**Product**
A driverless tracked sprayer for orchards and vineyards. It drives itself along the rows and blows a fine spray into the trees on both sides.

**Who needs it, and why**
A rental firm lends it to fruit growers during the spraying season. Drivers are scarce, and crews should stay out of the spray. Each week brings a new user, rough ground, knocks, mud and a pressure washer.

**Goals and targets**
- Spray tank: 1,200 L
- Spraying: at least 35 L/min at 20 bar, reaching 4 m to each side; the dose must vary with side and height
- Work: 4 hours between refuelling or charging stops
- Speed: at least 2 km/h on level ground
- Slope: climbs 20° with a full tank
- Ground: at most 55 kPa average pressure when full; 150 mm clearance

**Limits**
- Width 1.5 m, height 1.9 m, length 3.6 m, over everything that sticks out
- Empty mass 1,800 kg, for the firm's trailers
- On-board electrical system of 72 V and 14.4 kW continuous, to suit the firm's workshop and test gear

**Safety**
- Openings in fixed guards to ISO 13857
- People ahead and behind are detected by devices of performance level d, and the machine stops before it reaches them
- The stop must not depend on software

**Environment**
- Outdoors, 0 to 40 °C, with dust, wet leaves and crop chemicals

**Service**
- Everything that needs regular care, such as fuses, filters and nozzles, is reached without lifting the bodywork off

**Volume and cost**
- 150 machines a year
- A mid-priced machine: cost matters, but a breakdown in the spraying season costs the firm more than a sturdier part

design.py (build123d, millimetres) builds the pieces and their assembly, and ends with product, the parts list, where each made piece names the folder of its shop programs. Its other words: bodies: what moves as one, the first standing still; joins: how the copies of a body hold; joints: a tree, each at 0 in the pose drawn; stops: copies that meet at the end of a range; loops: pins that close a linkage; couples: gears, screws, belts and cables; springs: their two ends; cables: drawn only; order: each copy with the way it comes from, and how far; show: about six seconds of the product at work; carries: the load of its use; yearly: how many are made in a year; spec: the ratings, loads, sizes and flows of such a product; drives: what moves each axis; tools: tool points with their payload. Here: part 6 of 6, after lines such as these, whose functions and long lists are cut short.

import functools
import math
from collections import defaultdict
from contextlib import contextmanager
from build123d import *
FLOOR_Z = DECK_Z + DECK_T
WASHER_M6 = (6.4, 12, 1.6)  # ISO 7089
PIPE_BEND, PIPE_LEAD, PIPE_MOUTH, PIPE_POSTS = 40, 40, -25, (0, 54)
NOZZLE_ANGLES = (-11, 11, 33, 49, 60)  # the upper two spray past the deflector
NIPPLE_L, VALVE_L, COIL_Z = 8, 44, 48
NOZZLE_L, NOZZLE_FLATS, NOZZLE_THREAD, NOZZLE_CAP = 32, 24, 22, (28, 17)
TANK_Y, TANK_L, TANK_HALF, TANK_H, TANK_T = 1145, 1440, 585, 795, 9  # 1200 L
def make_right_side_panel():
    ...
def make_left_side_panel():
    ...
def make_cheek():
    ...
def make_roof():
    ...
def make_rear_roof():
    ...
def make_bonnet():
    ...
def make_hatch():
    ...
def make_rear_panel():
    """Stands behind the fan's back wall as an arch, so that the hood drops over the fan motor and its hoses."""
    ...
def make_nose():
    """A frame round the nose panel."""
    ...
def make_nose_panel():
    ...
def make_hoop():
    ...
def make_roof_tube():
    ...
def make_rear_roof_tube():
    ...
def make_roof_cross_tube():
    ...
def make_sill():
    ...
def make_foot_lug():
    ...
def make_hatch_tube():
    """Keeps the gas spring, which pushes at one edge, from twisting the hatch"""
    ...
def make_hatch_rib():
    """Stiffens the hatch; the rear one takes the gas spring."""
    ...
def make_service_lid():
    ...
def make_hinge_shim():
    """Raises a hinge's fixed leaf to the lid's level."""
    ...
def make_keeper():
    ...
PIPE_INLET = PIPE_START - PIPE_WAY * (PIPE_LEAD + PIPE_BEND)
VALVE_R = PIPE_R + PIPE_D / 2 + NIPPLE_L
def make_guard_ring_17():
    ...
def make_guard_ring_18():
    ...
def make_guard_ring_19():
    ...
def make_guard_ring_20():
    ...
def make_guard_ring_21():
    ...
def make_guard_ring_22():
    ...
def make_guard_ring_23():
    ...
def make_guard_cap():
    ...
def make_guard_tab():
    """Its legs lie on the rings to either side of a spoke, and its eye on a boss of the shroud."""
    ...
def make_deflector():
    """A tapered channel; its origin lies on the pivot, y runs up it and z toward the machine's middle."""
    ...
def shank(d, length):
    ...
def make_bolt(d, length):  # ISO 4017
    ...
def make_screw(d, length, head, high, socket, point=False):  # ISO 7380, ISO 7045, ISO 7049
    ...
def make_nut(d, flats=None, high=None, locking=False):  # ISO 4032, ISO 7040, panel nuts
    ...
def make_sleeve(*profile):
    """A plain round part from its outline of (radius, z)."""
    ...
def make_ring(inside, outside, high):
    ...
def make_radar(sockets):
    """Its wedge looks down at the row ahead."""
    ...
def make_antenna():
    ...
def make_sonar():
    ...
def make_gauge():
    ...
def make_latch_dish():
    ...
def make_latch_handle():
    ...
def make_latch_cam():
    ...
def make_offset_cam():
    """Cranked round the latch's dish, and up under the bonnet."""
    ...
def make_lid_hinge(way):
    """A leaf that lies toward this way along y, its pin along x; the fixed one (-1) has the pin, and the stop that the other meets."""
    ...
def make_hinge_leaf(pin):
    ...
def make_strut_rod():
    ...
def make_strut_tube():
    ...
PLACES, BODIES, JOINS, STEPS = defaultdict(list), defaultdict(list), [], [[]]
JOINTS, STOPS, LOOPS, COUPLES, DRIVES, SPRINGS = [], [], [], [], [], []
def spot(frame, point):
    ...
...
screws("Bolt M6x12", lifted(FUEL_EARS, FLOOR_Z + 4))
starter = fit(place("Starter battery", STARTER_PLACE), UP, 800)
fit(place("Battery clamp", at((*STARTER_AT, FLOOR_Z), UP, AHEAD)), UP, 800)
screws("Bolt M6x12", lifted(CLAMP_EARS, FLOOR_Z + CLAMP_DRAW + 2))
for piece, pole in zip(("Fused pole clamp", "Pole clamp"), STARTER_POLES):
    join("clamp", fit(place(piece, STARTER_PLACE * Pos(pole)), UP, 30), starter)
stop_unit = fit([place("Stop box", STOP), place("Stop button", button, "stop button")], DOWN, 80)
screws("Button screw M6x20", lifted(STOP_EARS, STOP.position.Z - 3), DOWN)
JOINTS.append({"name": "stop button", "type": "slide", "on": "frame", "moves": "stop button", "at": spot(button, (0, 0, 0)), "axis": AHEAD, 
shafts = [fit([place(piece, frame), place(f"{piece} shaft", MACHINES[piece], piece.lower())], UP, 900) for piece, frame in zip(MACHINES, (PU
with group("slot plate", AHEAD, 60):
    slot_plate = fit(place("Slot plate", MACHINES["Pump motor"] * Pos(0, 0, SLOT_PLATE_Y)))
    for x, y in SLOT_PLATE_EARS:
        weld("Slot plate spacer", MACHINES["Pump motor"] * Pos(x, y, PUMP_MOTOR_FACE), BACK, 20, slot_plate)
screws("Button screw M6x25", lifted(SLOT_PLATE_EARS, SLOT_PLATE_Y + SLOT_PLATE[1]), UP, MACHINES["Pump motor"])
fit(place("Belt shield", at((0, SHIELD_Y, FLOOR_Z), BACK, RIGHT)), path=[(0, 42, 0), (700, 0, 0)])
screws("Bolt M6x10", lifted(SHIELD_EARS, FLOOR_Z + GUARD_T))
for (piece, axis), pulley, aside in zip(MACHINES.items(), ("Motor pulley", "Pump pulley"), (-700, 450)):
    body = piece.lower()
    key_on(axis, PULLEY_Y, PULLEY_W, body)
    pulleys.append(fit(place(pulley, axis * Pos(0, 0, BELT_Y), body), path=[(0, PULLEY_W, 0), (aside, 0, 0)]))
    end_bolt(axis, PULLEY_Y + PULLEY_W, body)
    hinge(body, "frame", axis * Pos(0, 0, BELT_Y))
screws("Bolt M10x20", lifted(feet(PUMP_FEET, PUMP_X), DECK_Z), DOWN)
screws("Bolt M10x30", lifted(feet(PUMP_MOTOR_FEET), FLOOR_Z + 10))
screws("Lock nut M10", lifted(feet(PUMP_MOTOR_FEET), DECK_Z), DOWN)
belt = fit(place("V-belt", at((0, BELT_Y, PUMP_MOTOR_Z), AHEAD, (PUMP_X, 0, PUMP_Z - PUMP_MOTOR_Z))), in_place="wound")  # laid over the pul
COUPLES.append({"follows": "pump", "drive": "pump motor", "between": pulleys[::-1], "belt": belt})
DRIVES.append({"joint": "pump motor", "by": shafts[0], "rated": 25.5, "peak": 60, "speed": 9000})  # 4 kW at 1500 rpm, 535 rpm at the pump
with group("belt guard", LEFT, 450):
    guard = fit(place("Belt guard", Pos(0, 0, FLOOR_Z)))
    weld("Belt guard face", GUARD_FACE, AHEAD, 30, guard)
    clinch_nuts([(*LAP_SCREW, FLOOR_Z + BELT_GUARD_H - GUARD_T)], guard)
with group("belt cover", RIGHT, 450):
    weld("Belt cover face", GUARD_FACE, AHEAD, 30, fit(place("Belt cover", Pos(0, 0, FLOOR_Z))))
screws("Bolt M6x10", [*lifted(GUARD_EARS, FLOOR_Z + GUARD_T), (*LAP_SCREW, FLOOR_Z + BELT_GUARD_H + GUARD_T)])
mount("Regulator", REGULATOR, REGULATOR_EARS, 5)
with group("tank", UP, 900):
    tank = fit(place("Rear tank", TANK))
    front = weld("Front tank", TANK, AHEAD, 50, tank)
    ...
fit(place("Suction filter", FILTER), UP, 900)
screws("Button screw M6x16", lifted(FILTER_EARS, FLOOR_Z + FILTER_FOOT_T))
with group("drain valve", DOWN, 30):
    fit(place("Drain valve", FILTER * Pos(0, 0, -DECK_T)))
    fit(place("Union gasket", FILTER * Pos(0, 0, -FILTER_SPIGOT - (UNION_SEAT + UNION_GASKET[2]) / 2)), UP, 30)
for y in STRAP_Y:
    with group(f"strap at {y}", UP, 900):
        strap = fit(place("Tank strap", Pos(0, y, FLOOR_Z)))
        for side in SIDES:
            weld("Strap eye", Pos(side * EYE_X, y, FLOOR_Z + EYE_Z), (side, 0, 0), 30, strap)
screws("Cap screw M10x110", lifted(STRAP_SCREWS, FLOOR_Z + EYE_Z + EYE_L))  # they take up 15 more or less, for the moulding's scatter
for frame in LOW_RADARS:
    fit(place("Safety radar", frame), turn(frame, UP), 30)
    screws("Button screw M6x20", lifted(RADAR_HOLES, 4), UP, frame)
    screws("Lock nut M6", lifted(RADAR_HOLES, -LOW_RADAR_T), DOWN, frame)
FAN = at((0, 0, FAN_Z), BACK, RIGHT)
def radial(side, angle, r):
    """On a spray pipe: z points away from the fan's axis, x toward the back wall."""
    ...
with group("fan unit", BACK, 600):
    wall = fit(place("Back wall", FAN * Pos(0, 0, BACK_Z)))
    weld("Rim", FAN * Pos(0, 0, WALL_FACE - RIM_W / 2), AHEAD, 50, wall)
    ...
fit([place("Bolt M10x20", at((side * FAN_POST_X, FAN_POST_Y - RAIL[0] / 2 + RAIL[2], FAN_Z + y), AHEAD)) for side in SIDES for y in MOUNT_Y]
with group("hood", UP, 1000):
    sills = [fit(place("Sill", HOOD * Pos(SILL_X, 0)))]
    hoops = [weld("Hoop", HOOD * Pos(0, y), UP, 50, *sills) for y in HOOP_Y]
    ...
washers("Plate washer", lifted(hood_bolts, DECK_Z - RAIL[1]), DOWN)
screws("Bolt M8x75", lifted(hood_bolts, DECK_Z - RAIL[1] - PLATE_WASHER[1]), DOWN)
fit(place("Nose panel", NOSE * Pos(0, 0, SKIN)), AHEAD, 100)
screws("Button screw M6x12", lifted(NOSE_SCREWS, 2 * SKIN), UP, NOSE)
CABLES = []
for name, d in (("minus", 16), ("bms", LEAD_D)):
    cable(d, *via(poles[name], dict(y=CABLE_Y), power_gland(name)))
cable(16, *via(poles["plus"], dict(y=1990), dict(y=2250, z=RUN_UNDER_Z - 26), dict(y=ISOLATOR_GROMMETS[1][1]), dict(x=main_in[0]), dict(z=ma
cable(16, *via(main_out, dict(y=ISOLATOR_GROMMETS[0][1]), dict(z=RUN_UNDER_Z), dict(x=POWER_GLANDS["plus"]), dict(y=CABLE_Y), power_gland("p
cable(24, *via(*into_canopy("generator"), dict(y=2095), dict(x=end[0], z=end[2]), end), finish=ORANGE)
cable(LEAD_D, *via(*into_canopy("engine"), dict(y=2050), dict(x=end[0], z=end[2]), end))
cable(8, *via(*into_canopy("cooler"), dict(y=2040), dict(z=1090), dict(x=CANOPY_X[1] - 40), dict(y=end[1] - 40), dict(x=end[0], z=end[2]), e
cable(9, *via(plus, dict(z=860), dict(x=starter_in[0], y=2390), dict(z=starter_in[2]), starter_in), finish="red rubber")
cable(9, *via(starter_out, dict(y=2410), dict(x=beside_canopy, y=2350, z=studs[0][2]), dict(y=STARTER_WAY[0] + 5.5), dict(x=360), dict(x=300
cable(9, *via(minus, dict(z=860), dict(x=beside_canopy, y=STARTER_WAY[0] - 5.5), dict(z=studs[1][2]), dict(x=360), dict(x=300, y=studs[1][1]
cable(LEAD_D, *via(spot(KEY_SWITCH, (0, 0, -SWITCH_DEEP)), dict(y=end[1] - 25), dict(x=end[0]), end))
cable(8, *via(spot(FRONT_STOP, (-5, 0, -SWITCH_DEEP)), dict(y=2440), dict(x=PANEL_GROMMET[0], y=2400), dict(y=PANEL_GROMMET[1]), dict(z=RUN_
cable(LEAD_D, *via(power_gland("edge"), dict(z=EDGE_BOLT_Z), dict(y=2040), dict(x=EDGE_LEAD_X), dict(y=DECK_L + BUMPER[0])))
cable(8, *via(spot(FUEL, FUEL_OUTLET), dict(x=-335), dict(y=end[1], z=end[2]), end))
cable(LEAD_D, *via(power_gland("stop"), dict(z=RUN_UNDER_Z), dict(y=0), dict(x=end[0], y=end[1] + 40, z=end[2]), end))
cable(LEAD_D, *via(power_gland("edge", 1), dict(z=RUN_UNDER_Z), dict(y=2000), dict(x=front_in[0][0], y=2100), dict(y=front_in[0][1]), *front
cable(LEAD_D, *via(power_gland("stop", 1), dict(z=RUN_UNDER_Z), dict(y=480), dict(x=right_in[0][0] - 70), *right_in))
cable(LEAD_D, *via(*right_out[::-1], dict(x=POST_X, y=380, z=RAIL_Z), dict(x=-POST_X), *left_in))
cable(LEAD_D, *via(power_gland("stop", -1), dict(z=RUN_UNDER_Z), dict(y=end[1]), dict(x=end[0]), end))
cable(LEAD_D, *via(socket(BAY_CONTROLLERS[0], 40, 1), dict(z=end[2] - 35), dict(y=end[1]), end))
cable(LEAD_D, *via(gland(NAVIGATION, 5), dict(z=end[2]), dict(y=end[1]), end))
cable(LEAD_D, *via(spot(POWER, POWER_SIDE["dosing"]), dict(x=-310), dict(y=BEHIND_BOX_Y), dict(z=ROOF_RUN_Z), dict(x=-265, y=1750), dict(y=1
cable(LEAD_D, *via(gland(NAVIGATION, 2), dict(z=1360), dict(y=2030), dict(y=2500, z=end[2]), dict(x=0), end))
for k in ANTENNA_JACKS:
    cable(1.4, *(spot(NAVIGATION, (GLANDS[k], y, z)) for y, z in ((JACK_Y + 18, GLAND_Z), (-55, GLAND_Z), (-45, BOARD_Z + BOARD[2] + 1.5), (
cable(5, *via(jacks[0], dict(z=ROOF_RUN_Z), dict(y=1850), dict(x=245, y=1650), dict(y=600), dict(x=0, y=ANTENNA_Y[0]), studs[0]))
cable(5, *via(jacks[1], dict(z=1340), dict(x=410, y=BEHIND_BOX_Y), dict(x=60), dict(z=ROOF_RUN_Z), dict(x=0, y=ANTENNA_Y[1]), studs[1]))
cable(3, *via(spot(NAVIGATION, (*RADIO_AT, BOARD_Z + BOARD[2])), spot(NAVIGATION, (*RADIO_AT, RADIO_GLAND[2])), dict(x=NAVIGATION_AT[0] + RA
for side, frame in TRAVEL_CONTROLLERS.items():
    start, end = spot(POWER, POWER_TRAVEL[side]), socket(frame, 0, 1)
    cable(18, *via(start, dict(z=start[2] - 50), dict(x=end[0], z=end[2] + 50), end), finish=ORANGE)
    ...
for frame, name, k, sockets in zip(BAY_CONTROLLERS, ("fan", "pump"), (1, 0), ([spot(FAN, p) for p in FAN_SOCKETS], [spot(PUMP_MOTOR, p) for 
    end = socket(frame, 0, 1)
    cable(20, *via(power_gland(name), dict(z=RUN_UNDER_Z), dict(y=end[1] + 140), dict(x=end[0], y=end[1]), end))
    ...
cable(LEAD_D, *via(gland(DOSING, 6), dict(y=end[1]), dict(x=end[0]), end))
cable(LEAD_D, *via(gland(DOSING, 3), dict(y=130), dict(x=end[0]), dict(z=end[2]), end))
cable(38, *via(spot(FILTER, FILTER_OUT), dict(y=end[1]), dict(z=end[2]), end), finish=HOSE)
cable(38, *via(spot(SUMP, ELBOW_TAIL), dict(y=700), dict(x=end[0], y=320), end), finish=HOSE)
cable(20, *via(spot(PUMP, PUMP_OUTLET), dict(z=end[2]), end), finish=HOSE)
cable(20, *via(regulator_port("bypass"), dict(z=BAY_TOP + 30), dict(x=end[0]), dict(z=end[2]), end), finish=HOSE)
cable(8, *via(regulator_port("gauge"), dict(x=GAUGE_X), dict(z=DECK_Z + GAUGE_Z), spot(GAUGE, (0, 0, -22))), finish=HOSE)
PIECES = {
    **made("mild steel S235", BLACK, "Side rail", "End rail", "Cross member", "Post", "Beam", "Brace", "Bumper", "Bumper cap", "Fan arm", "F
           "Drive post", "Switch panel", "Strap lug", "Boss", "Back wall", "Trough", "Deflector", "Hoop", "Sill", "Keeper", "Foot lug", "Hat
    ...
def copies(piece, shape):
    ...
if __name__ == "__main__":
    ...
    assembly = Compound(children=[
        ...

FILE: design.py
        *copies("Guard ring 17", make_guard_ring_17()),  # Guard ring 17
        *copies("Guard ring 18", make_guard_ring_18()),  # Guard ring 18
        *copies("Guard ring 19", make_guard_ring_19()),  # Guard ring 19
        *copies("Guard ring 20", make_guard_ring_20()),  # Guard ring 20
        *copies("Guard ring 21", make_guard_ring_21()),  # Guard ring 21
        *copies("Guard ring 22", make_guard_ring_22()),  # Guard ring 22
        *copies("Guard ring 23", make_guard_ring_23()),  # Guard ring 23
        *copies("Guard cap", make_guard_cap()),  # Guard cap
        *copies("Guard tab", make_guard_tab()),  # Guard tab
        *copies("Washer M6", make_ring(*WASHER_M6)),  # Washer M6
        *copies("Deflector", make_deflector()),  # Deflector
        *copies("Sill", make_sill()),  # Sill
        *copies("Hoop", make_hoop()),  # Hoop
        *copies("Rear roof tube", make_rear_roof_tube()),  # Rear roof tube
        *copies("Roof tube", make_roof_tube()),  # Roof tube
        *copies("Roof cross tube", make_roof_cross_tube()),  # Roof cross tube
        *copies("Rear panel", make_rear_panel()),  # Rear panel
        *copies("Rear roof", make_rear_roof()),  # Rear roof
        *copies("Roof", make_roof()),  # Roof
        *copies("Bonnet", make_bonnet()),  # Bonnet
        *copies("Right side panel", make_right_side_panel()),  # Right side panel
        *copies("Left side panel", make_left_side_panel()),  # Left side panel
        *copies("Cheek", make_cheek()),  # Cheek
        *copies("Nose", make_nose()),  # Nose
        *copies("Keeper", make_keeper()),  # Keeper
        *copies("Foot lug", make_foot_lug()),  # Foot lug
        *copies("Hatch", make_hatch()),  # Hatch
        *copies("Hatch rib", make_hatch_rib()),  # Hatch rib
        *copies("Hatch tube", make_hatch_tube()),  # Hatch tube
        *copies("Roof hinge leaf", make_hinge_leaf(pin=True)),  # Roof hinge leaf
        *copies("Hatch hinge leaf", make_hinge_leaf(pin=False)),  # Hatch hinge leaf
        *copies("Latch dish", make_latch_dish()),  # Latch dish
        *copies("Latch handle", make_latch_handle()),  # Latch handle
        *copies("Latch cam", make_latch_cam()),  # Latch cam
        *copies("Tapping screw 3.5x9.5", make_screw(3.5, 9.5, 6.6, 2.9, 2, point=True)),  # Tapping screw 3.5x9.5
        *copies("Gas spring rod", make_strut_rod()),  # Gas spring rod
        *copies("Gas spring tube", make_strut_tube()),  # Gas spring tube
        *copies("Shoulder screw", make_sleeve(*shank(6, 11), (4, 0), (4, 12), (6.5, 12), (6.5, 17.5), (2, 17.5), (2, 14), (0, 14))),  # Shoulder screw
        *copies("Sonar", make_sonar()),  # Sonar
        *copies("Panel nut M30", make_nut(30, 36, 6)),  # Panel nut M30
        *copies("Gauge", make_gauge()),  # Gauge
        *copies("Panel nut M18", make_nut(18, 24, 6)),  # Panel nut M18
        *copies("Antenna", make_antenna()),  # Antenna
        *copies("Panel nut M16", make_nut(16, 22, 6)),  # Panel nut M16
        *copies("Nose panel", make_nose_panel()),  # Nose panel
        *copies("Button screw M6x12", make_screw(6, 12, 10.5, 3.3, 4)),  # Button screw M6x12
        *copies("Service lid", make_service_lid()),  # Service lid
        *copies("Radar", make_radar([(0, 0)])),  # Radar
        *copies("Hinge shim", make_hinge_shim()),  # Hinge shim
        *copies("Bonnet hinge leaf", make_lid_hinge(-1)),  # Bonnet hinge leaf
        *copies("Lid hinge leaf", make_lid_hinge(1)),  # Lid hinge leaf
        *copies("Offset cam", make_offset_cam()),  # Offset cam
        *copies("Bolt M8x75", make_bolt(8, 75)),  # Bolt M8x75
    ])

product = {
    "name": "Autonomous tracked orchard sprayer, 1200 L",
    "yearly": 150,
    "pieces": PIECES,
    "bodies": {"frame": ["Side rail-1"], **BODIES},
    "joins": JOINS,
    "joints": JOINTS,
    "stops": STOPS,
    "loops": LOOPS,
    "couples": COUPLES,
    "springs": SPRINGS,
    "drives": DRIVES,
    "tools": [{"on": "Rear tank-1", "at": [0, TANK_Y, FLOOR_Z + TANK_H / 2], "payload_kg": 1200}],
    "cables": CABLES,
    "order": STEPS[0],
    "show": [
        {"move": {"right deflector": 12, "left deflector": 12}, "seconds": 0.7},
        {"move": {"fan": 720, "pump motor": 720}, "seconds": 1},
        {"move": {"fan": 2880, "pump motor": 2160, "right sprocket": -360, "left sprocket": -360}, "seconds": 3, "steady": True},
        {"move": {"fan": 3960, "pump motor": 2880, "right sprocket": -540, "left sprocket": -180}, "seconds": 1.5, "steady": True},
    ],
    "carries": [{"on": ["Deck plate-1"], "newtons": 11800}],
    "spec": {"size": [1350, 3220, 1680], "grams": 1500000, "volts": 72, "watts": 14400,
             "loads": [{"in": f"{end} tank-1", "bar": 0.1} for end in ("Rear", "Front")] + [{"in": "Right spray pipe-1", "bar": 20}],  # the tank is vented
             "flows": [{"of": "water", "bar": 20, "in": spot(FAN, (PIPE_INLET.X, PIPE_INLET.Y, PIPE_MOUTH + 3)), "out": spot(radial(1, NOZZLE_ANGLES[2], VALVE_R), (0, 0, VALVE_L + NOZZLE_L - 2)), "bore": 3}]},
}
